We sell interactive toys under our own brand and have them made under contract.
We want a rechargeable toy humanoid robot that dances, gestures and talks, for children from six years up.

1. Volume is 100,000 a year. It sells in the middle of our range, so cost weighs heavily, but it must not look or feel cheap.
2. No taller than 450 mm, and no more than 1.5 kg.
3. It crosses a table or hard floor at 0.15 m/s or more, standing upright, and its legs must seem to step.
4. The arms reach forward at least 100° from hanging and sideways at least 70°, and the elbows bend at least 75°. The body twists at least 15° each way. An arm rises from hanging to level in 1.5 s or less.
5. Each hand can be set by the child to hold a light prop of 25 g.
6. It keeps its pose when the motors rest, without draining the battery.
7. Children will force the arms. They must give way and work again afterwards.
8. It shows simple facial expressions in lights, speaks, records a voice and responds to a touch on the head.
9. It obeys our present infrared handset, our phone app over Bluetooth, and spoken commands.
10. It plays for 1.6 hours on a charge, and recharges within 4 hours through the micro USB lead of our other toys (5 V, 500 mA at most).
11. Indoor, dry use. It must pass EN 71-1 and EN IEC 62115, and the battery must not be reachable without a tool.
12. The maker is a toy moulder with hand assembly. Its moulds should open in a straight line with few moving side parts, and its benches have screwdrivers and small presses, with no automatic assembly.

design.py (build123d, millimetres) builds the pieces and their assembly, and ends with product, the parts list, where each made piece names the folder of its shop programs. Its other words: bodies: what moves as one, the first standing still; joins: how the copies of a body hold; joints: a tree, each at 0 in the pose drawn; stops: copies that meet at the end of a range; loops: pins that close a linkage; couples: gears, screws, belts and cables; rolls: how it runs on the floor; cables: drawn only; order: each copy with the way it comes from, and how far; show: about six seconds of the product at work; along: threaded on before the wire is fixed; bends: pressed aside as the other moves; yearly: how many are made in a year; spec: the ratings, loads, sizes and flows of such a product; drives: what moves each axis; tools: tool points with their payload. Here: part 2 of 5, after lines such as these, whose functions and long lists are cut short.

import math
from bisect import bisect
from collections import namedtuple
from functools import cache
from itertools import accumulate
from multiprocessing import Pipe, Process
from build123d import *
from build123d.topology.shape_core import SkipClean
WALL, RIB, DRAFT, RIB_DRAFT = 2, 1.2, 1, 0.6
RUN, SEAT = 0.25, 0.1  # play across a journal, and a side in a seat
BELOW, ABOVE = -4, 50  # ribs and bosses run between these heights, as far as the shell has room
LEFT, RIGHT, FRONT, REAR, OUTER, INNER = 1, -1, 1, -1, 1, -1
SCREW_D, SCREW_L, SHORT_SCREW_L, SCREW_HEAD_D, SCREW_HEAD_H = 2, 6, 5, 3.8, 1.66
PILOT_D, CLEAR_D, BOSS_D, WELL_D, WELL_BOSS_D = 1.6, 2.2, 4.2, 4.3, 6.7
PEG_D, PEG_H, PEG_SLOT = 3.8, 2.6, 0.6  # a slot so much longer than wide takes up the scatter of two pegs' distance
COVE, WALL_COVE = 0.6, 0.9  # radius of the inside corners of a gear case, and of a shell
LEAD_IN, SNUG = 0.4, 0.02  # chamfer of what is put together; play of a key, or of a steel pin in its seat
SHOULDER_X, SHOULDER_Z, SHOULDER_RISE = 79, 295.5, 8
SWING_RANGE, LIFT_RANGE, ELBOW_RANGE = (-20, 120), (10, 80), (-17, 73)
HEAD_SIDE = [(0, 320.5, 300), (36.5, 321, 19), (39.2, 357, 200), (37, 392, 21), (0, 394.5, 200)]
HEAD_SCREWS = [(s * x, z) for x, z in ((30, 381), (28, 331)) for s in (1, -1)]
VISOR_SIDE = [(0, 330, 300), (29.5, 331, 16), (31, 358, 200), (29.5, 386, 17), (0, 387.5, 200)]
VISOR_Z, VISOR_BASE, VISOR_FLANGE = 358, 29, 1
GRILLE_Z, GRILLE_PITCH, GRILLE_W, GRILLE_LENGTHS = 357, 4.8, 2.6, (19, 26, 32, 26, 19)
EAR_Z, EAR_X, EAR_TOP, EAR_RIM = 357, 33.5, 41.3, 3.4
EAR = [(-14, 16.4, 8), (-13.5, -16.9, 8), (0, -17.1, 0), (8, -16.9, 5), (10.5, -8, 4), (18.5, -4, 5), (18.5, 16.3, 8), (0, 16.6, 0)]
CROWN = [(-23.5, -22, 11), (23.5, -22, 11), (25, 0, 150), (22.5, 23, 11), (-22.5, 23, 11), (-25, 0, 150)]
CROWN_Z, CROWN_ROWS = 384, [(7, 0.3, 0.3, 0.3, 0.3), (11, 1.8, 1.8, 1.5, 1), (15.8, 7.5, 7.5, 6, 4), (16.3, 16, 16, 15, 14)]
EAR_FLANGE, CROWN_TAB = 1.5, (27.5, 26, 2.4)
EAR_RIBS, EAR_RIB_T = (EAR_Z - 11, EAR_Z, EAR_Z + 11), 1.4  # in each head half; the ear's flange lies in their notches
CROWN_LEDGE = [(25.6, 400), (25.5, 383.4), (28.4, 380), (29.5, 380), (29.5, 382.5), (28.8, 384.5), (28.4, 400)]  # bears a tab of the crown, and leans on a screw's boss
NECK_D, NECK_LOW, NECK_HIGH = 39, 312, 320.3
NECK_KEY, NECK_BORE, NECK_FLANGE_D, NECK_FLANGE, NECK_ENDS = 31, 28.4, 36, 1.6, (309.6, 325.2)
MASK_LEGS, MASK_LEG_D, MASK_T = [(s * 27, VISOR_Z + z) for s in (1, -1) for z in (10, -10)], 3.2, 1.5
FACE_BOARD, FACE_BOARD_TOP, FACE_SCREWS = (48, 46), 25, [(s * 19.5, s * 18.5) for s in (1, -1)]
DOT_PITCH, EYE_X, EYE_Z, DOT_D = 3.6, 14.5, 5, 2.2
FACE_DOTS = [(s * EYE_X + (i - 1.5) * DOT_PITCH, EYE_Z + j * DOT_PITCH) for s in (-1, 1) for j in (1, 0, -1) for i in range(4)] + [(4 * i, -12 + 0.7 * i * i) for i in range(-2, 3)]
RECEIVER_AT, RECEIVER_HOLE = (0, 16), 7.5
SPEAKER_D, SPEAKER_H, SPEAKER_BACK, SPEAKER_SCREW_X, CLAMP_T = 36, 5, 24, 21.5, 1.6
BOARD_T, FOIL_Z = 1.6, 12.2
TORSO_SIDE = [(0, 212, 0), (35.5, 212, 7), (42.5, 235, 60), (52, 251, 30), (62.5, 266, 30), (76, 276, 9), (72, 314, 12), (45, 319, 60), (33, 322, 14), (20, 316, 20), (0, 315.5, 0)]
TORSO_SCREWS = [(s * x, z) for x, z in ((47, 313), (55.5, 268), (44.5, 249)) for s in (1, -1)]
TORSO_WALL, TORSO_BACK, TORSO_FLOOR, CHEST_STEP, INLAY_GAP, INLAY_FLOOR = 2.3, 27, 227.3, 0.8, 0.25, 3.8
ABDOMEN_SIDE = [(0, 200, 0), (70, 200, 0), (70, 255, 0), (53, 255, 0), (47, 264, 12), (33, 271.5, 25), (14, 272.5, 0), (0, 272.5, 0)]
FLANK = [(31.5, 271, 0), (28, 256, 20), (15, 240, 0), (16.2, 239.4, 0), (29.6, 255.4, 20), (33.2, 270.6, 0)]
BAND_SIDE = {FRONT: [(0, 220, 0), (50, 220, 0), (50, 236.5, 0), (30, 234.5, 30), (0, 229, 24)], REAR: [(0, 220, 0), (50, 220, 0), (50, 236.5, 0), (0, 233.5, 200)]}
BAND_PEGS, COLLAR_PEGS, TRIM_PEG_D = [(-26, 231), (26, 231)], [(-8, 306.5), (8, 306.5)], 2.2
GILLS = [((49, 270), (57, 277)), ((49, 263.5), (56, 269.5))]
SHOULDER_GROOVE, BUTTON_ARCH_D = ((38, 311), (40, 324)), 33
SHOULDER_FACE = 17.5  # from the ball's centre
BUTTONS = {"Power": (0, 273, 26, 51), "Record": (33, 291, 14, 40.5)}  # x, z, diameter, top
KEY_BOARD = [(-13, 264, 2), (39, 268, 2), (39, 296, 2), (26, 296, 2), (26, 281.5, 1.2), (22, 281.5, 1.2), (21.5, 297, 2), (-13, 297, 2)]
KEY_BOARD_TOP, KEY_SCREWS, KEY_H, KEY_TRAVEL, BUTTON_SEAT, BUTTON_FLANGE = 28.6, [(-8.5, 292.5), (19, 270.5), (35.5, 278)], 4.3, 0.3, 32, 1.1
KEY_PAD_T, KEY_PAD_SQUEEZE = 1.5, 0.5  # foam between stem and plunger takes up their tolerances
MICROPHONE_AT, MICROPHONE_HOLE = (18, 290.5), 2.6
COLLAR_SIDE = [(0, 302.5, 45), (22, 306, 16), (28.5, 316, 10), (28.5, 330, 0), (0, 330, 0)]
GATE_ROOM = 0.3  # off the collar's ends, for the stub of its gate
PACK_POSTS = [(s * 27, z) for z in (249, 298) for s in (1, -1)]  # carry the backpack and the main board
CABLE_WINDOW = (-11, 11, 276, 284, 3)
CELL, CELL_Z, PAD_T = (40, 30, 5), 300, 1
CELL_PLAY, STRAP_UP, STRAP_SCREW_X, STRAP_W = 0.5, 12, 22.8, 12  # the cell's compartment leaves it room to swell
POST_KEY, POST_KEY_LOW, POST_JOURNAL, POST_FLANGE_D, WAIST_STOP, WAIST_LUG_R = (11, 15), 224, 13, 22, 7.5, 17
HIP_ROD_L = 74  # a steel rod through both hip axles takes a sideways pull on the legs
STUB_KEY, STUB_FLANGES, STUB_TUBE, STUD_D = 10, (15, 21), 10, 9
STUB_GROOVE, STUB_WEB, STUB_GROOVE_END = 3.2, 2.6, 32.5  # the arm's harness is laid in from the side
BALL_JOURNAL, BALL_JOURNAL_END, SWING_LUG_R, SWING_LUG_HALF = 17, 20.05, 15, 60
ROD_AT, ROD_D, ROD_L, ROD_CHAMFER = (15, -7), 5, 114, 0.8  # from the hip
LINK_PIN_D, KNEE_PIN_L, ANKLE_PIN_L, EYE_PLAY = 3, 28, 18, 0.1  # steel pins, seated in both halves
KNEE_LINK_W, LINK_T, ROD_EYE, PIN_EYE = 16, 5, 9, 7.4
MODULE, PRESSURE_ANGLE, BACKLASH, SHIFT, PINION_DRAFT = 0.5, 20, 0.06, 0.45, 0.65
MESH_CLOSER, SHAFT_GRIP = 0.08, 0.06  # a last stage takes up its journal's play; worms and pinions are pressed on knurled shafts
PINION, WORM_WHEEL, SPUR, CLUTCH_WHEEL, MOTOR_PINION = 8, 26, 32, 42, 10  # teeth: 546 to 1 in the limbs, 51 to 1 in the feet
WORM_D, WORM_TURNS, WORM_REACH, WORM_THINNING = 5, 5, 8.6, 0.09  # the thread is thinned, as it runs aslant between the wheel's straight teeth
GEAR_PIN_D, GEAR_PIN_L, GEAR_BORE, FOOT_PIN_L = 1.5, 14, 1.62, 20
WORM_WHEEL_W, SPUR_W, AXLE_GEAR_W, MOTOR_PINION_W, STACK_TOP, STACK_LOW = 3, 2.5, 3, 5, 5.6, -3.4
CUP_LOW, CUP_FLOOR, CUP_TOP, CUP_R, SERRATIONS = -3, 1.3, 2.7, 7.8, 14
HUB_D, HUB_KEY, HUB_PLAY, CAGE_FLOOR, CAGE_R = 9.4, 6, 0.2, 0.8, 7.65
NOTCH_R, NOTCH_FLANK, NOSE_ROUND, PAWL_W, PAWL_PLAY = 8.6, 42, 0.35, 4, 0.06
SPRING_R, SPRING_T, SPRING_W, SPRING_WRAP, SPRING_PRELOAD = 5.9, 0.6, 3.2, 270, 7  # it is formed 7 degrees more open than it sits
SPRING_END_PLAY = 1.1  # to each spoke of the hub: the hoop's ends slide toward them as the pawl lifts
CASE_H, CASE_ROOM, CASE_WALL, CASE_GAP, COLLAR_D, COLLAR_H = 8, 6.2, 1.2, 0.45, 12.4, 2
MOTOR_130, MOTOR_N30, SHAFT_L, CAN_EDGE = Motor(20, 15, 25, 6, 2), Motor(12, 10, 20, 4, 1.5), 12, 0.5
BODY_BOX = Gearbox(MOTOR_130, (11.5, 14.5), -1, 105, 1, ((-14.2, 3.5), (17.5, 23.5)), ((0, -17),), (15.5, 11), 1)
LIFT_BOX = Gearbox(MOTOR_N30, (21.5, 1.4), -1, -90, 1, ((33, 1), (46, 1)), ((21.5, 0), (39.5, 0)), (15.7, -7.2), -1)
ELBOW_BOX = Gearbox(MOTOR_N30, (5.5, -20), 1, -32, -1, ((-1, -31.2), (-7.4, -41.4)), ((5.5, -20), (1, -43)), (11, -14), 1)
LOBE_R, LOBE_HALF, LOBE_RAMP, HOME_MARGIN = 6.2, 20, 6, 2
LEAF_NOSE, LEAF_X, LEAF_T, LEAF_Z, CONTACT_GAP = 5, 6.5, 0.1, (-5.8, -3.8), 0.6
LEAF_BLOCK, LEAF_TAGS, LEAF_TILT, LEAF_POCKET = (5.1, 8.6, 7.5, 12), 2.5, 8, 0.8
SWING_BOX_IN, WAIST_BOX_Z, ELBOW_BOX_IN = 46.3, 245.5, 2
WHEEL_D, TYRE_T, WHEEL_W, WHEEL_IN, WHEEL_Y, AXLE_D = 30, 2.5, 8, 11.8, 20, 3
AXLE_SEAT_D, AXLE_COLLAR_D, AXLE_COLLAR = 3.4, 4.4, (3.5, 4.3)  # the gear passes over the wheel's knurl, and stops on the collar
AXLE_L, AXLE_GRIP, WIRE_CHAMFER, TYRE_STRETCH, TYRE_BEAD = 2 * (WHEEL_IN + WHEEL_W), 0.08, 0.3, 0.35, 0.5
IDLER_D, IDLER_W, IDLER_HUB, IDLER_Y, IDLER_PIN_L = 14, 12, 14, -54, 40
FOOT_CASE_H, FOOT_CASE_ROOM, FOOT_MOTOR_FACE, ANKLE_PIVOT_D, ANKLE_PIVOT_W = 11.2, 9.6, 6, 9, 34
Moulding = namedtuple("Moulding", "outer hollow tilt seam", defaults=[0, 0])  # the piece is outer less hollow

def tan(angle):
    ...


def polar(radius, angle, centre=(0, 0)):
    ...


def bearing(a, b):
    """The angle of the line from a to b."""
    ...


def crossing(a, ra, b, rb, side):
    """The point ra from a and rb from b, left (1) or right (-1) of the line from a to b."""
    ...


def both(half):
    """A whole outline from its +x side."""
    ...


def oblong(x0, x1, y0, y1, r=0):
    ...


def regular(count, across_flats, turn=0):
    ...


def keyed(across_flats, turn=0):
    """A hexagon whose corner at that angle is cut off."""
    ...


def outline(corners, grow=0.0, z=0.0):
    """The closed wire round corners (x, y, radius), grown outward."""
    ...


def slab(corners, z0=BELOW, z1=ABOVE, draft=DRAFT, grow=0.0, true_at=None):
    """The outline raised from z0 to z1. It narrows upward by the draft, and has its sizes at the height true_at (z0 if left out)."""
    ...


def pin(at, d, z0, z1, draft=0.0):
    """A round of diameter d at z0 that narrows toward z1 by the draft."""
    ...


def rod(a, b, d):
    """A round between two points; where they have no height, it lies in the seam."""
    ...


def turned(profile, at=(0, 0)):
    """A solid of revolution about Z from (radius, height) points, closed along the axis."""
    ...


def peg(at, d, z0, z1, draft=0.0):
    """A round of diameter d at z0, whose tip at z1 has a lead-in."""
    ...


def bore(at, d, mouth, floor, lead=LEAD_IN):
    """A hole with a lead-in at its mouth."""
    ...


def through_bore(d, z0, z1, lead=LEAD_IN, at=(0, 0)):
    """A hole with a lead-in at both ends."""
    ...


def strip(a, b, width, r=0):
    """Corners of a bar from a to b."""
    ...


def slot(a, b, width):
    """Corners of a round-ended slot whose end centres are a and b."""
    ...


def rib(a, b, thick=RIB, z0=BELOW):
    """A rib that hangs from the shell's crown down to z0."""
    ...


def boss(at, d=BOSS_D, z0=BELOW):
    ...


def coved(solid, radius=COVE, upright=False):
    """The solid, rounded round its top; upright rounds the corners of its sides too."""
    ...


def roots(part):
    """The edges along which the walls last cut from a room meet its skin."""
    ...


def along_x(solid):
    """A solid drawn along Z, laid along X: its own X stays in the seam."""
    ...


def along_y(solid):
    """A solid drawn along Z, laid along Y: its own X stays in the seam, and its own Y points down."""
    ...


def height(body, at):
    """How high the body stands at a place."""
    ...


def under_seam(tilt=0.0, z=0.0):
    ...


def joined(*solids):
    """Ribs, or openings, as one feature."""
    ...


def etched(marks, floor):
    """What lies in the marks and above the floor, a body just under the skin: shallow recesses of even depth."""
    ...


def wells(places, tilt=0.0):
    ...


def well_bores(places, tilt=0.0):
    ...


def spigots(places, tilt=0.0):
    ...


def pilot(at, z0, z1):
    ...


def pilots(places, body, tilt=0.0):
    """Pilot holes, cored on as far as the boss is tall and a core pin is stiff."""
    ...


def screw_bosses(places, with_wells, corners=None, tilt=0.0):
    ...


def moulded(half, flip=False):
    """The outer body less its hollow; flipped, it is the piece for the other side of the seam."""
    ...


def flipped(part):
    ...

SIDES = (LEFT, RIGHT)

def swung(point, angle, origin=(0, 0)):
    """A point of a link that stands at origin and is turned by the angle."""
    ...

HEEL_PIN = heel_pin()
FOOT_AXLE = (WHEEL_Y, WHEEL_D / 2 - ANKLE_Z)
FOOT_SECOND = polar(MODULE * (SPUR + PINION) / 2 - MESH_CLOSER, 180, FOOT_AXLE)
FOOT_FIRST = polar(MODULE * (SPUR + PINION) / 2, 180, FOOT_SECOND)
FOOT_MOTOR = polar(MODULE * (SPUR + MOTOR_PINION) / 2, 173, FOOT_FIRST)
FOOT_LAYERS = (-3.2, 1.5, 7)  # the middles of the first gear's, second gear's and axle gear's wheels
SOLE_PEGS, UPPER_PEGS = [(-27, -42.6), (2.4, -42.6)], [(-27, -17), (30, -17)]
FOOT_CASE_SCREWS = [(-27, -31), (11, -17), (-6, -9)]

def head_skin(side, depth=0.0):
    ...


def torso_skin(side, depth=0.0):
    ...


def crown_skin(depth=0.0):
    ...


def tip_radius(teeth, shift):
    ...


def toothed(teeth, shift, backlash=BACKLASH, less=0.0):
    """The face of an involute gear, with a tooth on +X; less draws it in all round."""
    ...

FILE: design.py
def make_metal_spur_gear():
    """The limbs' spur gear. Its pinion takes 40 N when the clutch slips, more than plastic teeth of this size bear; it is die-cast, with draft."""
    top = STACK_TOP - SPUR_W
    ends = [Pos(0, 0, z) * toothed(PINION, SHIFT, less=(top - z) * tan(PINION_DRAFT)) for z in (top, STACK_LOW)]
    with BuildPart() as gear:
        extrude(Pos(0, 0, top) * toothed(SPUR, -SHIFT), SPUR_W)
        loft(ends, ruled=True)
        Cylinder(GEAR_BORE / 2, 2 * CASE_H, mode=Mode.SUBTRACT)
    return gear.part


def vee(back):
    """Corners of the clutch's nose or notch, from its apex on +X so far back."""
    return [(NOTCH_R, 0), *((NOTCH_R - back, way * back / tan(NOTCH_FLANK)) for way in (1, -1))]


@cache
def make_clutch_wheel():
    """The output wheel: a cup whose notches the pawl rides over when the limb is forced."""
    with BuildPart() as wheel:
        extrude(Pos(0, 0, CUP_LOW) * toothed(CLUTCH_WHEEL, -SHIFT), CUP_TOP - CUP_LOW)
        with BuildSketch(Plane.XY.offset(CUP_LOW)) as cup:
            Circle(CUP_R)
            with PolarLocations(0, SERRATIONS):
                Polygon(*vee(1.5), align=None)
            fillet([v for v in cup.vertices() if math.hypot(v.X, v.Y) > NOTCH_R - 0.1], NOSE_ROUND - 0.1)
        extrude(amount=CUP_FLOOR - CUP_LOW, mode=Mode.SUBTRACT)
        Cylinder((HUB_D + 0.14) / 2, 2 * CASE_H, mode=Mode.SUBTRACT)
    return wheel.part


@cache
def make_clutch_hub():
    """A keyed bore, the lobe for the home switch, and a cage with a window for the pawl, two pads for the spring and a spoke at each of its ends."""
    outside, stop = SPRING_R + SPRING_T / 2, SPRING_WRAP / 2 + math.degrees((RIB / 2 + SPRING_END_PLAY) / SPRING_R)
    with BuildPart() as hub:
        add([pin((0, 0), HUB_D, -CASE_H, CUP_TOP), pin((0, 0), 2 * CAGE_R, CUP_LOW, CUP_LOW + CAGE_FLOOR)])
        with BuildSketch(Plane.XY.offset(CUP_LOW)):
            Circle(CAGE_R)
            Circle(outside + 0.1, mode=Mode.SUBTRACT)
            with Locations([polar(outside + 0.6, way * 120) for way in (1, -1)]):
                Circle(0.6)
            with PolarLocations(outside - 0.6, 2, stop, 360 - 2 * stop, endpoint=True):
                Rectangle(3, RIB)
            Rectangle(2 * CAGE_R, PAWL_W + PAWL_PLAY, align=(Align.MIN, Align.CENTER), mode=Mode.SUBTRACT)
        extrude(amount=CUP_FLOOR - CUP_LOW - 0.1)
        with BuildSketch(Plane.XY.offset(CUP_LOW).rotated((0, 0, LOBE_AT))):
            Circle(LOBE_R)
            flank = [polar(HUB_D / 2 - 0.2, LOBE_HALF + LOBE_RAMP), polar(LOBE_R, LOBE_HALF), polar(2 * LOBE_R, LOBE_HALF / 2)]
            Polygon(*((x, -y) for x, y in flank), *flank[::-1], align=None, mode=Mode.INTERSECT)
        extrude(amount=0.2 - CASE_ROOM - CUP_LOW)
        add(slab(keyed(HUB_KEY + SNUG), -CASE_H - 1, CASE_H, 0), mode=Mode.SUBTRACT)
        add(through_bore(HUB_KEY - 0.4, -CASE_H, CUP_TOP, 2 * LEAD_IN + 0.1), mode=Mode.SUBTRACT)
    return hub.part


def make_clutch_pawl():
    """It lifts 0.7 against the spring. Greased on its nose and in its window, it lets the clutch slip at 0.42 N m."""
    with BuildPart() as pawl:
        with BuildSketch() as shoe:
            Circle(CAGE_R)
            Rectangle(2 * CAGE_R, PAWL_W, align=(Align.MIN, Align.CENTER), mode=Mode.INTERSECT)
            Polygon(*vee(1.5), align=None)
            Circle(SPRING_R + SPRING_T / 2, mode=Mode.SUBTRACT)
            fillet(shoe.vertices().sort_by(Axis.X)[-1], NOSE_ROUND)
        extrude(amount=SPRING_W)
    return pawl.part


def make_clutch_spring():
    """A hoop of flat wire, open opposite the pawl."""
    with BuildPart() as spring:
        with BuildSketch(Plane.XZ.rotated((0, 0, -SPRING_WRAP / 2))):
            with Locations((SPRING_R, SPRING_W / 2)):
                Rectangle(SPRING_T, SPRING_W)
        revolve(axis=Axis.Z, revolution_arc=SPRING_WRAP)
    return spring.part


def worm_bore(shaft):
    """It is blind: the worm is pressed on until the shaft meets its floor."""
    mouth, r = -WORM_TURNS * math.pi * MODULE / 2, (shaft - SHAFT_GRIP) / 2
    return turned([(r + 0.3, -2 * SHAFT_L), (r + 0.3, mouth), (r, mouth + 0.3), (r, SHAFT_L - WORM_REACH)])


@cache
def worm(shaft):
    """A right-hand worm of one start, about its middle; at Z = 0 the thread faces -X."""
    lead, tip, root = math.pi * MODULE, WORM_D / 2 + MODULE - 0.05, WORM_D / 2 - 1.25 * MODULE
    half = lambda r: 180 / lead * (lead / 2 - WORM_THINNING - 2 * (r - WORM_D / 2) * tan(PRESSURE_ANGLE))
    flanks = [[polar(r, way * half(r)) for r in (root + (tip - root) * k / 6 for k in range(7))] for way in (1, -1)]
    section = Face(Wire([*(Edge.make_spline([Vector(p) for p in flank]) for flank in flanks), Edge.make_three_point_arc(flanks[0][-1], (tip, 0), flanks[1][-1]),
                         Edge.make_three_point_arc(flanks[0][0], (-root, 0), flanks[1][0])]))
    turn = Solid.extrude_linear_with_rotation(section, (0, 0, 0), (0, 0, lead), 360)
    walls = [Pos(0, 0, (k - WORM_TURNS / 2) * lead) * face for k in range(WORM_TURNS) for face in turn.faces() if face.bounding_box().size.Z > lead / 2]
    with BuildPart() as piece:
        add(Solid(Shell([*walls, *(Pos(0, 0, way * WORM_TURNS * lead / 2) * section for way in (1, -1))])).fix())
        add(worm_bore(shaft), mode=Mode.SUBTRACT)
    return piece.part


def make_large_worm():
    return worm(MOTOR_130.shaft)


def make_small_worm():
    return worm(MOTOR_N30.shaft)


def motor_can(motor):
    """A can motor with its face on XY, its shaft along +Z and its flats toward X."""
    with BuildPart() as can:
        with BuildSketch():
            Circle(motor.d / 2)
            Rectangle(motor.flats, motor.d, mode=Mode.INTERSECT)
        extrude(amount=-motor.length)
        fillet([edge for face in can.faces().filter_by(Axis.Z) for edge in face.edges()], CAN_EDGE)
        add([pin((0, 0), motor.boss, -1, 1.2), pin((0, 0), motor.boss, -motor.length - 1.1, -motor.length + 1)])
        add([pin((0, 0), motor.shaft + 0.05, -motor.length + 1.9, 2), pin((0, 0), motor.flats - 1.6, 3 - motor.length, -1.5)], mode=Mode.SUBTRACT)
    return can.part


def motor_shaft(motor):
    with BuildPart() as shaft:
        add([pin((0, 0), motor.shaft, 2 - motor.length, SHAFT_L), pin((0, 0), motor.flats - 2.4, -0.6 * motor.length, -2), pin((0, 0), motor.boss, 3.5 - motor.length, -3)])  # shaft, armature, commutator
    return shaft.part


def make_large_motor():
    return motor_can(MOTOR_130)


def make_small_motor():
    return motor_can(MOTOR_N30)


def make_large_rotor():
    return motor_shaft(MOTOR_130)


def make_small_rotor():
    return motor_shaft(MOTOR_N30)


def dowel(d, length):
    with BuildPart() as piece:
        Cylinder(d / 2, length, align=(Align.CENTER, Align.CENTER, Align.MIN))
        chamfer(piece.edges().filter_by(GeomType.CIRCLE), d / 10)
    return piece.part


def make_gear_pin():
    return dowel(GEAR_PIN_D, GEAR_PIN_L)


def make_foot_gear_pin():
    return dowel(GEAR_PIN_D, FOOT_PIN_L)


def make_knee_pin():
    return dowel(LINK_PIN_D, KNEE_PIN_L)


def make_ankle_link_pin():
    return dowel(LINK_PIN_D, ANKLE_PIN_L)


def make_home_switch():
    """A leaf switch's block with its fixed blade and both solder tags, drawn about the output axis."""
    (x0, x1, y0, y1), fixed = LEAF_BLOCK, LEAF_X + LEAF_T + CONTACT_GAP
    with BuildPart() as switch:
        add(slab(oblong(*LEAF_BLOCK), -CASE_ROOM - LEAF_POCKET, CUP_LOW - 0.3, 0))
        add(slab(oblong(fixed, fixed + LEAF_T, LEAF_NOSE - LEAF_X, y0 + 1), *LEAF_Z, 0))
        add([slab(oblong(x - 0.15, x + 0.15, y1 - 1, y1 + LEAF_TAGS), *LEAF_Z, 0) for x in (x0 + 0.9, x1 - 0.9)])
    return switch.part


def make_switch_leaf():
    """Its moving blade, with a V that rides on the hub's lobe."""
    rise = LEAF_X - LEAF_NOSE
    face = [(LEAF_X, LEAF_BLOCK[2]), (LEAF_X, rise), (LEAF_NOSE, 0), (LEAF_X, -rise)]
    with BuildPart() as leaf:
        with BuildSketch(Plane.XY.offset(LEAF_Z[0])):
            Polygon(*face, *((x + LEAF_T, y) for x, y in reversed(face)), align=None)
        extrude(amount=LEAF_Z[1] - LEAF_Z[0])
    return leaf.part


def spur_at(box):
    return crossing((0, 0), MODULE * (CLUTCH_WHEEL + PINION) / 2 - MESH_CLOSER, box.wheel, MODULE * (SPUR + PINION) / 2, box.spur_side)


def along_motor(box, distance):
    """The point on the motor's axis that lies so far from the worm's middle, toward the motor."""
    return polar(distance, box.worm_angle + 90 * box.motor_side, polar((WORM_D + MODULE * WORM_WHEEL) / 2, box.worm_angle, box.wheel))


def switch_angle(box):
    """Where the leaf's nose stands; the switch's block lies beside the spur gear's pinion."""
    return bearing((0, 0), spur_at(box)) - 90 + LEAF_TILT


def lobe_angle(box, from_home):
    """Where the middle of the lobe stands in the case, with the joint so many degrees from the low end of its range."""
    return switch_angle(box) + box.turn * (LOBE_HALF - HOME_MARGIN + from_home)


# In the hub the lobe lies so far from the key's flat, which is up on a hanging arm's stub. The studs of lift and elbow are turned to suit
LOBE_AT = lobe_angle(BODY_BOX, -SWING_RANGE[0]) + 90
LIFT_KEY_AT = lobe_angle(LIFT_BOX, 0) - LOBE_AT + LIFT_RANGE[0] - SHOULDER_RISE - 90
ELBOW_KEY_AT = lobe_angle(ELBOW_BOX, 0) - LOBE_AT - ELBOW_RANGE[0]

@cache
def case_half(box, side):
    """A limb gearbox's lid (side 1) or base (side -1): a tray round the gears, with a pocket for the motor."""
    motor, spur, on_axis = box.motor, spur_at(box), lambda distance: along_motor(box, distance)
    wheels = [((0, 0), tip_radius(CLUTCH_WHEEL, -SHIFT)), (spur, tip_radius(SPUR, -SHIFT)), (box.wheel, tip_radius(WORM_WHEEL, 0))]
    back = WORM_REACH + motor.length + SEAT
    pocket = strip(on_axis(WORM_REACH - SEAT), on_axis(back), motor.flats + 3 * SEAT)
    worm_room = strip(on_axis(-4.4), on_axis(WORM_REACH - SEAT - CASE_WALL), WORM_D + 2)
    with BuildPart() as outer:
        add([coved(pin(at, 2 * (r + CASE_GAP + CASE_WALL), 0, CASE_H, DRAFT), COVE + CASE_WALL) for at, r in wheels])
        add(slab(strip(on_axis(WORM_REACH - SEAT), on_axis(back), motor.flats + 3 * SEAT), 0, max(motor.d / 2 + SEAT + CASE_WALL, CASE_H), grow=CASE_WALL))
        add(slab(strip(on_axis(-4.4), on_axis(WORM_REACH), WORM_D + 2), 0, CASE_H, grow=CASE_WALL))
        add([pin(at, WELL_BOSS_D, 0, CASE_H, DRAFT) for at in box.screws])
        add([slab(slot(at, polar(5, bearing(at, (0, 0)), at), 5.4), 0, CASE_H) if box == BODY_BOX else pin(at, PEG_D + 0.6, 0, CASE_H, DRAFT) for at in box.pegs])
        add([peg((0, 0), COLLAR_D, CASE_H - 1, CASE_H + COLLAR_H), *(peg(at, PEG_D, CASE_H - 1, CASE_H + PEG_H) for at in box.pegs)])
        add(wells(box.screws) if side > 0 else spigots(box.screws), mode=Mode.SUBTRACT if side > 0 else Mode.ADD)
        add([pin(at, WELL_D, 5.4, ABOVE, -DRAFT) for at in box.screws if side < 0], mode=Mode.SUBTRACT)
    with BuildPart() as hollow:
        add([coved(pin(at, 2 * (r + CASE_GAP), -0.5, CASE_ROOM, DRAFT)) for at, r in wheels])
        add([coved(slab(pocket, -0.5, motor.d / 2 + SEAT, RIB_DRAFT), upright=True), coved(slab(worm_room, -0.5, CASE_ROOM), upright=True)])
        add([coved(slab(slot(at, polar(5, bearing(at, (0, 0)), at), 3), -0.5, CASE_ROOM)) for at in box.pegs if box == BODY_BOX])
        add([rod(on_axis(WORM_REACH - 2), on_axis(WORM_REACH + 1), motor.boss + SEAT), rod(on_axis(back - 1), on_axis(back + 3), motor.boss + 3)])  # nose and lead way
        heights = (STACK_TOP + 0.2, STACK_TOP + 0.2) if side > 0 else (0.2 - STACK_LOW, WORM_WHEEL_W / 2 + 0.2)
        add([pin(at, 3.6, z, CASE_H, -DRAFT) for at, z in zip((spur, box.wheel), heights)], mode=Mode.SUBTRACT)
        if side > 0:  # three lugs keep the output wheel down
            add([pin(polar(5.6, bearing(spur, (0, 0)) + turn), 2, CUP_TOP + 0.2, CASE_H, -DRAFT) for turn in (-100, 0, 100)], mode=Mode.SUBTRACT)
        add([bore(at, GEAR_PIN_D + SEAT / 2, z, GEAR_PIN_L / 2 + 0.05, 0.3) for at, z in zip((spur, box.wheel), heights)])
        add(pin((0, 0), HUB_KEY + 1.4 if side > 0 else HUB_D + HUB_PLAY, CASE_ROOM - 1, 2 * CASE_H, RIB_DRAFT))
        add(well_bores(box.screws) if side > 0 else [pilot(at, -2, 6) for at in box.screws])
        if side < 0:  # a pocket for the home switch, and a hole for its leads
            add([Rot(0, 0, switch_angle(box)) * slab(oblong(*LEAF_BLOCK), CASE_ROOM - 0.5, CASE_ROOM + LEAF_POCKET, 0, SNUG), pin(box.leads, 2.6, CASE_ROOM - 1, 2 * CASE_H)])
    return Moulding(outer.part, hollow.part)


def make_body_case_lid():
    return moulded(case_half(BODY_BOX, 1))


def make_body_case_base():
    return moulded(case_half(BODY_BOX, -1), flip=True)


def make_lift_case_lid():
    return moulded(case_half(LIFT_BOX, 1))


def make_lift_case_base():
    return moulded(case_half(LIFT_BOX, -1), flip=True)


def make_elbow_case_lid():
    return moulded(case_half(ELBOW_BOX, 1))


def make_elbow_case_base():
    return moulded(case_half(ELBOW_BOX, -1), flip=True)


@cache
def foot_case_half(side):
    """A foot gearbox's lid (side 1) or base (side -1), which has the motor's cup. Its tower carries the ankle's pivots."""
    gears = [(at, tip_radius(SPUR, -SHIFT)) for at in (FOOT_AXLE, FOOT_SECOND, FOOT_FIRST)]
    x, y = FOOT_MOTOR
    flat, rim, room = MOTOR_130.flats / 2, MOTOR_130.d / 2, 0.34
    cup = oblong(x - flat - room, x + flat + room, y - rim - room, y + rim + room, 4)
    frame = [(-31.8, -46.7, 4), (0, -46.7, 4), (20, -36, 10), (37.5, -19, 5), (HEEL_PIN[0] + 5.5, -10.5, 3), (HEEL_PIN[0] + 5.5, HEEL_PIN[1] + 6.5, 5), (-7, 7, 7), (-14, -11, 5), (-31.8, -12, 4)]
    posts = [oblong(x - 3.5, x + 1.5, y + way * 7 - 0.7, y + way * 7 + 0.7) for way in (1, -1)]  # hold the motor in its cup
    cup_end, pegs = FOOT_MOTOR_FACE + MOTOR_130.length + SEAT, SOLE_PEGS + UPPER_PEGS
    crush = [(x + way * (flat + 0.7), y + up) for way in (1, -1) for up in (3.2, -3.2)] + [(x, y + way * (rim + 0.7)) for way in (1, -1)]  # six short ribs centre the can in the cup's mouth; its floor is snug
    with BuildPart() as outer:
        add([slab(frame, 0, FOOT_CASE_H), *(pin(at, 2 * (r + CASE_GAP + CASE_WALL), 0, FOOT_CASE_H, DRAFT) for at, r in gears)])
        if side < 0:
            add(slab(cup, 2, cup_end + CASE_WALL, RIB_DRAFT, CASE_WALL))
            fillet(outer.edges(Select.NEW), COVE)
        add([pin((0, 0), ANKLE_PIVOT_D + 0.4, 2, ANKLE_PIVOT_W, 0.55), *(pin(at, PEG_D + 2.3, 0, FOOT_CASE_H + 8, DRAFT) for at in pegs)])
        add([*(peg(at, PEG_D, 5, FOOT_CASE_H + 8 + PEG_H) for at in pegs), pin(FOOT_AXLE, 6, 5, WHEEL_IN - 0.2)])
        add([slab(strip(polar(5.4, 180, pegs[1]), pegs[1], 2.4), 2, FOOT_CASE_H + 7.5)] if side < 0 else [slab(post, SEAT - FOOT_MOTOR_FACE, 1, -RIB_DRAFT) for post in posts])
        add(wells(FOOT_CASE_SCREWS) if side > 0 else spigots(FOOT_CASE_SCREWS), mode=Mode.SUBTRACT if side > 0 else Mode.ADD)
    first, second = ((layer - SPUR_W / 2, layer - SPUR_W / 2 + STACK_TOP - STACK_LOW) for layer in FOOT_LAYERS[:2])
    with BuildPart() as hollow:
        add([coved(slab(frame, -0.5, FOOT_CASE_ROOM, grow=-CASE_WALL - 0.2)), *(coved(pin(at, 2 * (r + CASE_GAP), -0.5, FOOT_CASE_ROOM, DRAFT)) for at, r in gears)])
        add(screw_bosses(FOOT_CASE_SCREWS, side > 0), mode=Mode.SUBTRACT)
        add(boss(HEEL_PIN, 6, LINK_T / 2 + 0.2), mode=Mode.SUBTRACT)
        ends = [(at, span[1] + 0.2 if side > 0 else 0.2 - span[0]) for at, span in ((FOOT_FIRST, first), (FOOT_SECOND, second))]
        add([pin((at[0] + 0.35 * (at == FOOT_SECOND), at[1]), 3.8, z, FOOT_CASE_H, -RIB_DRAFT) for at, z in ends], mode=Mode.SUBTRACT)
        if side > 0:
            add([slab(post, -1, FOOT_CASE_H, -RIB_DRAFT, 0.15) for post in posts], mode=Mode.SUBTRACT)
        else:
            add([coved(slab(cup, 2, cup_end, RIB_DRAFT)), pin(FOOT_MOTOR, 9, cup_end - 1, cup_end + 3)])
            add([turned([(r, FOOT_CASE_ROOM + z) for r, z in ((0.2, 0), (0.7, 1), (0.7, 3.8), (0.2, 6))], at) for at in crush], mode=Mode.SUBTRACT)
        add([*(bore(at, GEAR_PIN_D + SEAT / 2, z, FOOT_PIN_L / 2 + 0.05, 0.3) for at, z in ends), bore(HEEL_PIN, LINK_PIN_D + SNUG, LINK_T / 2 + 0.2, ANKLE_PIN_L / 2 + SEAT)])
        add([bore(FOOT_AXLE, AXLE_D + RUN, FOOT_CASE_ROOM, ABOVE, 0.3), pin((0, 0), 5.6, 2, ABOVE, 0.5)])
        add([pin(at, 3, -0.5, FOOT_CASE_H + 6.5, DRAFT) for at in pegs])
        add(slab([(HEEL_PIN[0] - 14, HEEL_PIN[1] + 4.2, 0), (HEEL_PIN[0] + 5, HEEL_PIN[1] + 4.2, 0), (HEEL_PIN[0] + 5, 20, 0), (HEEL_PIN[0] - 14, 20, 0)], -1, LINK_T / 2 + 0.5))
        add(well_bores(FOOT_CASE_SCREWS) if side > 0 else [pilot(at, -2, 9) for at in FOOT_CASE_SCREWS])
    return Moulding(outer.part, hollow.part)


def make_foot_case_lid():
    return moulded(foot_case_half(1))


def make_foot_case_base():
    return moulded(foot_case_half(-1), flip=True)


def make_motor_pinion():
    with BuildPart() as gear:
        extrude(toothed(MOTOR_PINION, SHIFT), MOTOR_PINION_W)
        add(bore((0, 0), MOTOR_130.shaft - SHAFT_GRIP, 0, 6, 0.3), mode=Mode.SUBTRACT)
    return gear.part


def make_axle_gear():
    """The last wheel of the foot's train; its hub grips the axle's seat, and stands on the collar."""
    low = AXLE_COLLAR[1] - FOOT_LAYERS[2]
    with BuildPart() as gear:
        extrude(Pos(0, 0, -AXLE_GEAR_W / 2) * toothed(SPUR, -SHIFT), AXLE_GEAR_W)
        add(pin((0, 0), 6.4, 0, low, RIB_DRAFT))
        add(bore((0, 0), AXLE_SEAT_D - AXLE_GRIP, low, AXLE_GEAR_W, 0.3), mode=Mode.SUBTRACT)
    return gear.part


def spoked_hub(d, width, hole, hub_width, bead=0.0):
    """A rim and a hub, joined by a web in the middle. A bead round the rim keeps a tyre on."""
    rim, hub, web, half = d / 2 - 1.6, 3, 0.9, width / 2
    crest = [(d / 2 + bead, 0), (d / 2 + bead, bead), (d / 2, 2 * bead)] if bead else [(d / 2, 0)]
    with BuildPart() as wheel:
        with BuildSketch(Plane.XZ):
            Polygon((hole / 2, 0), *crest, (d / 2 - 0.06, half), (rim, half), (rim - 0.1, web), (hub + 0.1, web), (hub, hub_width / 2),
                    (hole / 2 + LEAD_IN, hub_width / 2), (hole / 2, hub_width / 2 - LEAD_IN), align=None)
            mirror(about=Plane.XZ)
        revolve(axis=Axis.Z)
    return wheel.part


def make_wheel():
    return spoked_hub(WHEEL_D - 2 * TYRE_T, WHEEL_W, AXLE_D - AXLE_GRIP, WHEEL_W, TYRE_BEAD)


def make_idler():
    return spoked_hub(IDLER_D, IDLER_W, AXLE_D + RUN, IDLER_HUB)


def make_idler_pin():
    return dowel(AXLE_D, IDLER_PIN_L)


def make_tyre():
    inside, half = WHEEL_D / 2 - TYRE_T - TYRE_STRETCH, WHEEL_W / 2
    with BuildPart() as tyre:
        with BuildSketch(Plane.XZ):
            Polygon((WHEEL_D / 2, 0), (WHEEL_D / 2 - 0.04, half - 1), (WHEEL_D / 2 - 0.6, half), (inside, half), (inside, 2 * TYRE_BEAD), (inside + TYRE_BEAD, TYRE_BEAD), (inside + TYRE_BEAD, 0), align=None)
            mirror(about=Plane.XZ)
        revolve(axis=Axis.Z)
    return tyre.part


def rod_profile(d, length, edge):
    """(radius, height) along a length of wire with chamfered ends, about its middle."""
    return [(d / 2 - edge, -length / 2), (d / 2, edge - length / 2), (d / 2, length / 2 - edge), (d / 2 - edge, length / 2)]


AXLE_SEAT_END = FOOT_LAYERS[2] + AXLE_GEAR_W / 2
AXLE_PROFILE = rod_profile(AXLE_D, AXLE_L, WIRE_CHAMFER)
AXLE_PROFILE[2:2] = [(AXLE_D / 2, AXLE_COLLAR[0]), *((AXLE_COLLAR_D / 2, z) for z in AXLE_COLLAR), (AXLE_SEAT_D / 2, AXLE_COLLAR[1]), (AXLE_SEAT_D / 2, AXLE_SEAT_END), (AXLE_D / 2, AXLE_SEAT_END + LEAD_IN)]
LINK_ROD_PROFILE, HIP_ROD_PROFILE = (rod_profile(ROD_D, length, ROD_CHAMFER) for length in (ROD_L, HIP_ROD_L))


def headed(profile):
    with BuildPart() as piece:
        with BuildSketch(Plane.XZ):
            Polygon((0, profile[0][1]), *profile, (0, profile[-1][1]), align=None)
        revolve(axis=Axis.Z)
    return piece.part


def make_axle():
    """The wheels are pressed on flush with its ends."""
    return headed(AXLE_PROFILE)


def make_link_rod():
    return headed(LINK_ROD_PROFILE)


def make_hip_rod():
    return headed(HIP_ROD_PROFILE)


def tapping_screw(length):
    with BuildPart() as screw:
        add(turned([(0.2, -length), (SCREW_D / 2, 1.6 - length), (SCREW_D / 2, 0), (SCREW_HEAD_D / 2, 0), (SCREW_HEAD_D / 2, 0.96), (1.3, SCREW_HEAD_H)]))
        with Locations((0, 0, SCREW_HEAD_H)):
            Box(2, 0.5, 1.6, mode=Mode.SUBTRACT)
            Box(0.5, 2, 1.6, mode=Mode.SUBTRACT)
    return screw.part


def make_screw():
    return tapping_screw(SCREW_L)


# ================================================================ head
def ear_seat(side):
    """The ear's outline and its flange, lying in the head's wall; side picks the half that they are cut from."""
    corners = [(z, -side * y, r) for y, z, r in EAR]
    return [along_x(slab(corners, EAR_X - 2, ABOVE, 0, SEAT)), along_x(slab(corners, EAR_X - SEAT, EAR_X + EAR_FLANGE + SEAT, 0, EAR_FLANGE + SEAT))]


def tab_seats():
    """In a head half, for the crown's two tabs."""
    reach, width, thick = CROWN_TAB
    return slab(oblong(-reach, reach, CROWN_Z, CROWN_Z + thick), BELOW, width / 2 + SEAT, RIB_DRAFT, SNUG, true_at=width / 2)


@cache
def head_half(side):
    skin, rear = head_skin(side), side == REAR
    with BuildPart() as outer:
        add(skin)
        chin = lambda: slab(slot((-4, 326.5), (4, 326.5), 1.6), height(skin, (0, 326.5)) - 0.7, ABOVE, -DRAFT)
        add([under_seam(), *(wells(HEAD_SCREWS) if rear else [chin()])], mode=Mode.SUBTRACT)
        add([] if rear else spigots(HEAD_SCREWS))
    with BuildPart() as ribs:
        add([*screw_bosses(HEAD_SCREWS, rear, both(HEAD_SIDE)), slab(oblong(-19, 19, 315, NECK_ENDS[1] - 0.35), draft=-RIB_DRAFT, true_at=0)])
        add([slab(oblong(s * (EAR_X - 1.3), s * 45, z - EAR_RIB_T / 2, z + EAR_RIB_T / 2), BELOW, ABOVE, -RIB_DRAFT) for s in SIDES for z in EAR_RIBS])  # behind the ears
        add([slab([(s * x, z, 0) for x, z in CROWN_LEDGE], draft=-RIB_DRAFT, true_at=25) for s in SIDES])
        if rear:
            add(pin((0, GRILLE_Z), SPEAKER_D + 2.8, SPEAKER_BACK + 1, ABOVE, -1.5).cut(turned([(SPEAKER_D / 2 + 0.8, 0), (SPEAKER_D / 2 + SEAT, SPEAKER_BACK + SPEAKER_H),
                (SPEAKER_D / 2 - 0.7, SPEAKER_BACK + SPEAKER_H), (SPEAKER_D / 2 - 1, ABOVE + 1)], (0, GRILLE_Z))))
            add([*(boss((s * SPEAKER_SCREW_X, GRILLE_Z), BOSS_D + 0.8, SPEAKER_BACK) for s in SIDES), *(boss(at, MASK_LEG_D + 2.2) for at in MASK_LEGS)])
    with BuildPart() as openings:
        if rear:
            add([pilot((s * SPEAKER_SCREW_X, GRILLE_Z), SPEAKER_BACK - 1, SPEAKER_BACK + 7) for s in SIDES])
            add([turned([(MASK_LEG_D / 2 + 2 * SEAT, BELOW), (MASK_LEG_D / 2 + SEAT, 3), (1.25, 3), (1.05, 24)], at) for at in MASK_LEGS])
            add([slab(slot((1.3 - length / 2, z), (length / 2 - 1.3, z), GRILLE_W), 31, ABOVE, 0) for k, length in enumerate(GRILLE_LENGTHS) for z in [GRILLE_Z + (k - 2) * GRILLE_PITCH]])
        else:
            add(slab(both(VISOR_SIDE), 28, ABOVE, grow=0.15, true_at=38))
        add(well_bores(HEAD_SCREWS) if rear else pilots(HEAD_SCREWS, skin))
        add([Pos(0, EAR_Z) * (cutter if s > 0 else cutter.mirror(Plane.YZ)) for s in SIDES for cutter in ear_seat(side)])
        add([along_y(slab([(x, side * y, r) for x, y, r in CROWN], CROWN_Z + 3, 400, 0, SEAT)), tab_seats()])
        add(along_y(slab(regular(8, NECK_KEY + 2 * SEAT), NECK_HIGH - 3, NECK_ENDS[1] + 4, 0)))
    with BuildPart() as hollow:
        add(head_skin(side, WALL))
        add(ribs, mode=Mode.SUBTRACT)
        add(openings)
    return Moulding(outer.part, hollow.part)


def make_head_front():
    return moulded(head_half(FRONT))


def make_head_rear():
    return moulded(head_half(REAR), flip=True)


@cache
def visor():
    """The smoked window; its skirt bears on the inside of the head, and is notched for the screws' bosses."""
    with BuildPart() as skirt:
        add(slab([(x, z, r + 3) for x, z, r in both(VISOR_SIDE)], VISOR_BASE, ABOVE, grow=VISOR_FLANGE))
        add([boss(at, BOSS_D + 2 * SEAT) for at in HEAD_SCREWS], mode=Mode.SUBTRACT)
        add(head_skin(FRONT, WALL + 0.12), mode=Mode.INTERSECT)
    with BuildPart() as outer:
        add(slab(both(VISOR_SIDE), VISOR_BASE + 1, ABOVE, true_at=38))
        add(head_skin(FRONT, 0.2), mode=Mode.INTERSECT)
        add(skirt)
    with BuildPart() as hollow:
        add(slab(both(VISOR_SIDE), VISOR_BASE - 1, ABOVE, grow=-1.3))
        add(head_skin(FRONT, WALL), mode=Mode.INTERSECT)
        fillet(hollow.faces().sort_by(Axis.Z)[-2].outer_wire().edges(), WALL_COVE)
    return Moulding(outer.part, hollow.part, seam=VISOR_BASE)


def make_visor():
    return moulded(visor())


def make_led_mask():
    """A black plate with a hole before each dot. It carries the face board, and its legs stand on the head's rear half."""
    top = VISOR_BASE - 0.05
    with BuildPart() as mask:
        add(slab(both(VISOR_SIDE), top - MASK_T, top, grow=0.2))
        add(slab(both(VISOR_SIDE), top - 0.5, top + 1.2, grow=-1.55).cut(slab(both(VISOR_SIDE), top - 1, top + 2, 0, -2.7)))
        add([pin(at, MASK_LEG_D, -2.95, top - 0.5, -RIB_DRAFT) for at in MASK_LEGS])
        add([turned([(BOSS_D / 2, FACE_BOARD_TOP), (BOSS_D / 2 + 0.05, top - 1), (BOSS_D / 2 - 0.05, top + 2)], (x, VISOR_Z + z)) for x, z in FACE_SCREWS])
        with BuildSketch(Plane.XY.offset(FACE_BOARD_TOP)):
            for places, d in ((FACE_DOTS, DOT_D), ([RECEIVER_AT], RECEIVER_HOLE)):
                with Locations([(x, VISOR_Z + z) for x, z in places]):
                    Circle(d / 2)
        extrude(amount=10, mode=Mode.SUBTRACT)
        add([pilot((x, VISOR_Z + z), FACE_BOARD_TOP, top + 1.1) for x, z in FACE_SCREWS], mode=Mode.SUBTRACT)
    return mask.part


def circuit_board(corners, holes, windows=(), legs=()):
    with BuildPart() as board:
        with BuildSketch():
            add(Face(outline(corners)))
            add([Face(outline(window)) for window in windows], mode=Mode.SUBTRACT)
            for places, d in [(holes, CLEAR_D)] + [(legs, 1.5)] * bool(legs):
                with Locations(places):
                    Circle(d / 2, mode=Mode.SUBTRACT)
        extrude(amount=BOARD_T)
    return board.part


FACE_BOARD_OUTLINE = oblong(-FACE_BOARD[0] / 2, FACE_BOARD[0] / 2, -FACE_BOARD[1] / 2, FACE_BOARD[1] / 2, 3)


def make_face_board():
    return circuit_board(FACE_BOARD_OUTLINE, FACE_SCREWS)


def make_speaker():
    with BuildPart() as speaker:
        add(turned([(8, 0), (8, 2), (15, 2.6), (SPEAKER_D / 2, 3), (SPEAKER_D / 2, SPEAKER_H), (SPEAKER_D / 2 - 1.5, SPEAKER_H), (6, 3.6), (3, 4.4)]))
    return speaker.part


def strap(screw_x, width):
    with BuildPart() as clamp:
        with BuildSketch():
            SlotOverall(2 * screw_x + 7, width)
            with GridLocations(2 * screw_x, 0, 2, 1):
                Circle(CLEAR_D / 2, mode=Mode.SUBTRACT)
        extrude(amount=CLAMP_T)
    return clamp.part


def make_speaker_clamp():
    return strap(SPEAKER_SCREW_X, 7)


@cache
def ear_ring():
    """A clear blue cup, drawn from its flange outward; the silver plate lies in it."""
    top = EAR_TOP - EAR_X
    with BuildPart() as ring:
        add([slab(EAR, 0, EAR_FLANGE, 0, EAR_FLANGE), slab(EAR, 1, top - 0.8)])
        add(slab(EAR, top - 0.8, top, 40, -(top - 1.8) * tan(DRAFT)))
        add(slab(EAR, EAR_FLANGE, top + 1, -DRAFT, -EAR_RIM), mode=Mode.SUBTRACT)
        Cylinder((PEG_D + SEAT) / 2, 2 * top, mode=Mode.SUBTRACT)
    return ring.part


@cache
def ear_plate():
    top = EAR_TOP - EAR_X
    with BuildPart() as plate:
        add(slab(EAR, EAR_FLANGE, top - 0.4, grow=-EAR_RIM - SEAT))
        add(coved(slab([(y, z, max(r, EAR_RIM + 3)) for y, z, r in EAR if r], 1, top - 2, grow=-EAR_RIM - 1.6), WALL_COVE), mode=Mode.SUBTRACT)
        add([pin((0, 0), PEG_D, 0, top - 1, -RIB_DRAFT), pin((1.5, 1), 9, top - 1, top, 25)])
        add(pin((1.5, 1), 4, top - 0.3, top + 1, -25), mode=Mode.SUBTRACT)
    return plate.part


def make_left_ear_ring():
    return ear_ring()


def make_right_ear_ring():
    return flipped(ear_ring())


def make_left_ear_plate():
    return ear_plate()


def make_right_ear_plate():
    return flipped(ear_plate())


@cache
def crown():
    reach, width, thick = CROWN_TAB
    with BuildPart() as outer:
        add(crown_skin())
        add(under_seam(), mode=Mode.SUBTRACT)
        add(slab(oblong(-reach, reach, -width / 2, width / 2), 0, thick, 0))
        add(etched([slab([(-12, -9, 3), (12, -9, 3), (14, 12, 3), (-14, 12, 3)], 5, draft=-DRAFT)], crown_skin(0.7)), mode=Mode.SUBTRACT)
    with BuildPart() as hollow:
        add(crown_skin(WALL))
        add(slab(oblong(-10, 10, -12, 4), FOIL_Z, ABOVE, -DRAFT), mode=Mode.SUBTRACT)  # a flat for the touch foil
    return Moulding(outer.part, hollow.part)


def make_crown():
    return moulded(crown())


def make_touch_foil():
    with BuildPart() as foil:
        Box(18, 14, 0.2, align=(Align.CENTER, Align.CENTER, Align.MAX))
    return foil.part


NECK_CORE = [(NECK_BORE / 2 + 0.1, NECK_ENDS[0] - 12), (NECK_BORE / 2 - 0.2, NECK_ENDS[1] + 4)]


def make_neck():
    """A spool: its octagon waists are keyed in torso and head, and its flanges lie behind their walls."""
    inside, slope = NECK_BORE / 2 - 1, 0.4
    with BuildPart() as neck:
        add(turned([(inside, NECK_LOW), (NECK_D / 2, NECK_LOW + slope), (NECK_D / 2, NECK_HIGH - slope), (inside, NECK_HIGH)]))
        add(slab(regular(8, NECK_KEY), NECK_ENDS[0] - 1, NECK_ENDS[1] + 1, 0))
        add([turned([(inside, z), (NECK_FLANGE_D / 2, z + way * slope / 2), (NECK_FLANGE_D / 2, z + way * (NECK_FLANGE - slope / 2)), (inside, z + way * NECK_FLANGE)])
             for z, way in zip(NECK_ENDS, (-1, 1))])
        add(turned(NECK_CORE), mode=Mode.SUBTRACT)
    return neck.part


# ================================================================ torso
def on_shoulder(inward, up=0.0, side=1):
    """A point of the torso's seam, from the ball's centre inward along the swing axis."""
    x, z = swung((-inward, up), SHOULDER_RISE, (SHOULDER_X, SHOULDER_Z))
    return side * x, z


def torso_ends(grow):
    """What is cut off the torso's skin: the shoulder faces and the floor."""
    faces = [slab(strip(on_shoulder(SHOULDER_FACE + 0.3, 0, s), on_shoulder(-20, 0, s), 70), draft=-RIB_DRAFT, grow=grow, true_at=0) for s in (1, -1)]
    return [*faces, slab(oblong(-60, 60, 200, TORSO_FLOOR), draft=-RIB_DRAFT, grow=grow, true_at=0)]


def inlay_beds(side, grow):
    return [slab(both(corners), draft=-DRAFT, grow=grow, true_at=0) for corners in [BAND_SIDE[side]] + [COLLAR_SIDE] * (side == FRONT)]


def neck_seat(play=0.7):
    return along_y(pin((0, 0), NECK_D + play, NECK_LOW - 1, 330)).cut(slab(oblong(-25, 25, 300, NECK_LOW - SEAT), draft=-RIB_DRAFT, true_at=0))


def swing_stop(s):
    """A block behind the shoulder's face in the front half: the stub's lug meets its foot at one end of the swing, and its flank at the other."""
    root, reach = STUB_FLANGES[1] / 2 + 0.4, SWING_LUG_R + 1
    flank = SWING_LUG_HALF - SWING_RANGE[0]  # from straight up
    arc = [(*polar(root, 180 - (180 - flank) * k / 8), 0) for k in range(1, 9)]
    block = slab([(-reach, -2, 0), (-root, -2, 0), *arc, (*polar(45, flank), 0), (-reach - 1, 45, 0)], SHOULDER_FACE + 1, BALL_JOURNAL_END + 2.6, 0)
    block = block.rotate(Axis((0, 0, BALL_JOURNAL_END + 1.3), (1, 0, 0)), RIB_DRAFT)
    x, z = on_shoulder(0)
    block = Pos(x, z) * Rot(0, 0, SHOULDER_RISE) * along_x(block.mirror(Plane.XY))
    return block if s > 0 else block.mirror(Plane.YZ)

@cache
def torso_half(side):
    skin, rear = torso_skin(side), side == REAR
    pack_pad = oblong(-31, 31, 244, 303, 4)
    with BuildPart() as outer:
        add(skin)
        if rear:
            add(slab(pack_pad, 10, ABOVE))
            add(slab(oblong(-90, 90, 200, 330), TORSO_BACK, ABOVE + 1, 0), mode=Mode.SUBTRACT)
        abdomen = slab(both(ABDOMEN_SIDE), draft=-DRAFT, true_at=30)
        steps = [abdomen.cut(slab(pack_pad, BELOW - 1, ABOVE + 1, grow=0.6))] if rear else [abdomen, pin(BUTTONS["Power"][:2], BUTTON_ARCH_D - 0.5, 30, ABOVE + 1, -DRAFT)]
        marks = [slab(slot((s * a[0], a[1]), (s * b[0], b[1]), 2.2), 6, draft=-DRAFT) for s in SIDES for a, b in GILLS + [SHOULDER_GROOVE] * (not rear)]
        add(etched([*steps, *marks], torso_skin(side, CHEST_STEP)), mode=Mode.SUBTRACT)
        add([] if rear else etched([slab([(s * x, z, r) for x, z, r in FLANK], 20, draft=-DRAFT, true_at=38) for s in SIDES], torso_skin(side, CHEST_STEP + 0.4)), mode=Mode.SUBTRACT)
        add(etched(inlay_beds(side, 0), torso_skin(side, TORSO_WALL)), mode=Mode.SUBTRACT)
        add(joined(under_seam(), *torso_ends(0), *wells(TORSO_SCREWS * rear)), mode=Mode.SUBTRACT)
        add([] if rear else spigots(TORSO_SCREWS))
    flank = CASE_H + SEAT + 1  # the webs that a gearbox lies between
    reach, box_peg = 9 if rear else 4.5, -BODY_BOX.pegs[0][1]
    webs = [rib(on_shoulder(SWING_BOX_IN + w * flank, -reach, s), on_shoulder(SWING_BOX_IN + w * flank, 40, s)) for s in SIDES for w in (1, -1)]
    webs += [rib((-60, WAIST_BOX_Z + w * flank), (reach, WAIST_BOX_Z + w * flank)) for w in (1, -1)]
    with BuildPart() as ribs:
        add(screw_bosses(TORSO_SCREWS, rear, both(TORSO_SIDE)))
        add(slab(oblong(-23, 23, NECK_ENDS[0] + 0.35, 330), BELOW, ABOVE, -RIB_DRAFT, true_at=0))  # the floor of the neck's seat
        if not rear:
            add([swing_stop(s) for s in SIDES])
            add([slab(oblong(s * WAIST_STOP, s * (WAIST_STOP + 2.6), TORSO_FLOOR + 1, TORSO_FLOOR + WALL + 2.4), 8.6, ABOVE, -RIB_DRAFT, true_at=15) for s in SIDES])  # the waist's stops
            add([boss((x, z), d + 3.4, BUTTON_SEAT) for x, z, d, _ in BUTTONS.values()] + [boss(at, BOSS_D, KEY_BOARD_TOP) for at in KEY_SCREWS])
    with BuildPart() as openings:
        if rear:
            add([slab(oblong(*CABLE_WINDOW), 20, ABOVE), *(turned([(2.3, 20), (2.2, TORSO_BACK - 1.4), (CLEAR_D / 2, TORSO_BACK - 1.4), (CLEAR_D / 2, ABOVE)], at) for at in PACK_POSTS)])
        else:
            add([pin((x, z), d + 0.7, BUTTON_SEAT - 1, ABOVE + 5, RIB_DRAFT) for x, z, d, _ in BUTTONS.values()])
            add([pin(MICROPHONE_AT, MICROPHONE_HOLE, 30, ABOVE), *(pilot(at, KEY_BOARD_TOP - 1, KEY_BOARD_TOP + 10) for at in KEY_SCREWS)])
        add(well_bores(TORSO_SCREWS) if rear else pilots(TORSO_SCREWS, skin))
        add([pin(at, TRIM_PEG_D + 0.06, 12, ABOVE) for at in BAND_PEGS + COLLAR_PEGS * (not rear)])
        for s in SIDES:
            add(rod(on_shoulder(SHOULDER_FACE - 2, 0, s), on_shoulder(SHOULDER_FACE + 2.5, 0, s), BALL_JOURNAL + RUN))
            add([rod(on_shoulder(SWING_BOX_IN - 12, up, s), on_shoulder(SWING_BOX_IN + 12, up, s), d + SEAT) for up, d in ((0, COLLAR_D), (box_peg, PEG_D))])
        add([rod((x, WAIST_BOX_Z - 12), (x, WAIST_BOX_Z + 12), d + SEAT) for x, d in ((0, COLLAR_D), (-box_peg, PEG_D))])
        add(rod((0, TORSO_FLOOR - 1), (0, TORSO_FLOOR + 4), POST_JOURNAL + RUN))
        add([neck_seat(), along_y(slab(regular(8, NECK_KEY + 2 * SEAT), NECK_ENDS[0] - 3, NECK_LOW + 1, 0))])
    with BuildPart() as hollow:
        add(torso_skin(side, TORSO_WALL))
        add([slab(oblong(-90, 90, 200, 330), TORSO_BACK - WALL, ABOVE + 1, 0)] if rear else [], mode=Mode.SUBTRACT)
        add(webs, mode=Mode.SUBTRACT)
        fillet(roots(hollow), COVE)
        add(etched(inlay_beds(side, 1.4), torso_skin(side, INLAY_FLOOR)), mode=Mode.SUBTRACT)
        add(torso_ends(WALL), mode=Mode.SUBTRACT)
        fillet(roots(hollow), WALL_COVE)
        add(ribs, mode=Mode.SUBTRACT)
        add(openings)
    return Moulding(outer.part, hollow.part)


def make_torso_front():
    return moulded(torso_half(FRONT))


def make_torso_rear():
    return moulded(torso_half(REAR), flip=True)


def inlay(side, corners, depth, pegs, windows=()):
    """Trim that lies in a bed of the torso, on two pegs."""
    with BuildPart() as outer:
        add(slab(both(corners), 0, ABOVE, grow=-0.2))
        add(torso_ends(0)[-1], mode=Mode.SUBTRACT)
        add(torso_skin(side, depth), mode=Mode.INTERSECT)
    floor = torso_skin(side, TORSO_WALL - INLAY_GAP)
    with BuildPart() as hollow:
        add(floor)
        add([pin(at, TRIM_PEG_D, height(floor, at) - 3.5, ABOVE) for at in pegs], mode=Mode.SUBTRACT)
        add(list(windows))
    return Moulding(outer.part, hollow.part)


@cache
def waist_band(side):
    return inlay(side, BAND_SIDE[side], CHEST_STEP - 0.1, BAND_PEGS)


@cache
def collar():
    end = max(x for x, _, _ in COLLAR_SIDE) - GATE_ROOM
    return inlay(FRONT, [(min(x, end), z, r) for x, z, r in COLLAR_SIDE], 0, COLLAR_PEGS, [neck_seat()])


def make_waist_band_front():
    return moulded(waist_band(FRONT))


def make_waist_band_rear():
    return moulded(waist_band(REAR), flip=True)


def make_collar():
    return moulded(collar())


def button(name):
    """A hollow dome on a flange; the stem in it stands on a foam pad on the tact switch."""
    _, _, d, top = BUTTONS[name]
    r, rise, wall, low, stem = d / 2, d / 4, 1.3, BUTTON_SEAT - BUTTON_FLANGE, KEY_BOARD_TOP + KEY_H + KEY_PAD_T - KEY_PAD_SQUEEZE
    with BuildPart() as piece:
        with BuildSketch(Plane.XZ):
            with BuildLine():
                Polyline((r - 0.2, top - rise), (r, BUTTON_SEAT), (r + 0.9, BUTTON_SEAT), (r + 0.9, low), (r - wall, low), (r - wall - 0.25, top - rise - 0.5))
                RadiusArc((r - wall - 0.25, top - rise - 0.5), (1.4, top - wall - 0.1), -1.25 * r + wall)
                Polyline((1.4, top - wall - 0.1), (1.2, stem), (0, stem), (0, top))
                TangentArc((0, top), (r - 0.2, top - rise), tangent=(1, 0))
            make_face()
        revolve(axis=Axis.Z)
    return piece.part


def make_power_button():
    return button("Power")


def make_record_button():
    return button("Record")


def make_tact_switch():
    with BuildPart() as switch:
        Box(6, 6, 3.4, align=(Align.CENTER, Align.CENTER, Align.MIN))
        add(pin((0, 0), 3.6, 2, 4), mode=Mode.SUBTRACT)
    return switch.part


def make_tact_plunger():
    with BuildPart() as plunger:
        add(pin((0, 0), 3.5, 2 + KEY_TRAVEL, KEY_H))
    return plunger.part


def make_key_pad():
    with BuildPart() as pad:
        add(pin((0, 0), 3, KEY_H, KEY_H + KEY_PAD_T))
    return pad.part


KEY_ORIGIN = BUTTONS["Power"][1]
KEY_BOARD_OUTLINE, KEY_BOARD_HOLES = [(x, z - KEY_ORIGIN, r) for x, z, r in KEY_BOARD], [(x, z - KEY_ORIGIN) for x, z in KEY_SCREWS]


def make_key_board():
    return circuit_board(KEY_BOARD_OUTLINE, KEY_BOARD_HOLES)


STUB_END = SWING_BOX_IN + CASE_H + COLLAR_H
STUB_CORE = [(1.7, STUB_GROOVE_END + 1.6), (1.95, STUB_END + 6)]


def key_end(z0, z1, turn=0):
    """The key for a gearbox's hub, with its lead-in."""
    return [slab(keyed(HUB_KEY, turn), z0, z1 - LEAD_IN, 0), slab(keyed(HUB_KEY, turn), z1 - LEAD_IN, z1, 30)]


def make_shoulder_stub():
    """Along Z from the ball's centre inward: flange and key in the ball, a flange with the stop lug in the torso, then the key for the gearbox.
    The harness lies in the front groove, and leaves it before the gearbox."""
    face, inner, (in_ball, in_torso) = SHOULDER_FACE, BALL_JOURNAL_END + 0.05, STUB_FLANGES
    lug = [(0, 0, 0), *((*polar(SWING_LUG_R, k * SWING_LUG_HALF / 4), 0) for k in range(-4, 5))]
    lens = [(-15, inner + 0.2, 0), (0, inner + 0.02, 0), (15, inner + 0.2, 0), (15, inner + 2.4, 0), (0, inner + 2.58, 0), (-15, inner + 2.4, 0)]  # the lug's draft
    with BuildPart() as stub:
        add(pin((0, 0), in_ball, face - WALL - 0.05 - 1.4, face - WALL - 0.05))
        add([slab(keyed(STUB_KEY), face - WALL - 1, inner + 1, 0), *key_end(34, STUB_END), slab(lug, inner, inner + 2.6, 0).intersect(along_x(slab(lens, 0, 20, 0))).solid()])
        add(turned([(in_torso / 2, inner), (in_torso / 2, inner + 1.6), (STUB_TUBE / 2, inner + 1.8), (STUB_TUBE / 2, SWING_BOX_IN - CASE_H - COLLAR_H - 0.8)]))
        groove = along_y(slab(oblong(-STUB_GROOVE / 2, STUB_GROOVE / 2, -STUB_GROOVE_END, -10), STUB_WEB / 2, 15, -DRAFT))
        add([turned(STUB_CORE), groove, groove.mirror(Plane.XZ)], mode=Mode.SUBTRACT)
    return stub.part


# ================================================================ backpack
STRAP_SCREWS = [(s * STRAP_SCREW_X, CELL_Z - 4) for s in SIDES]
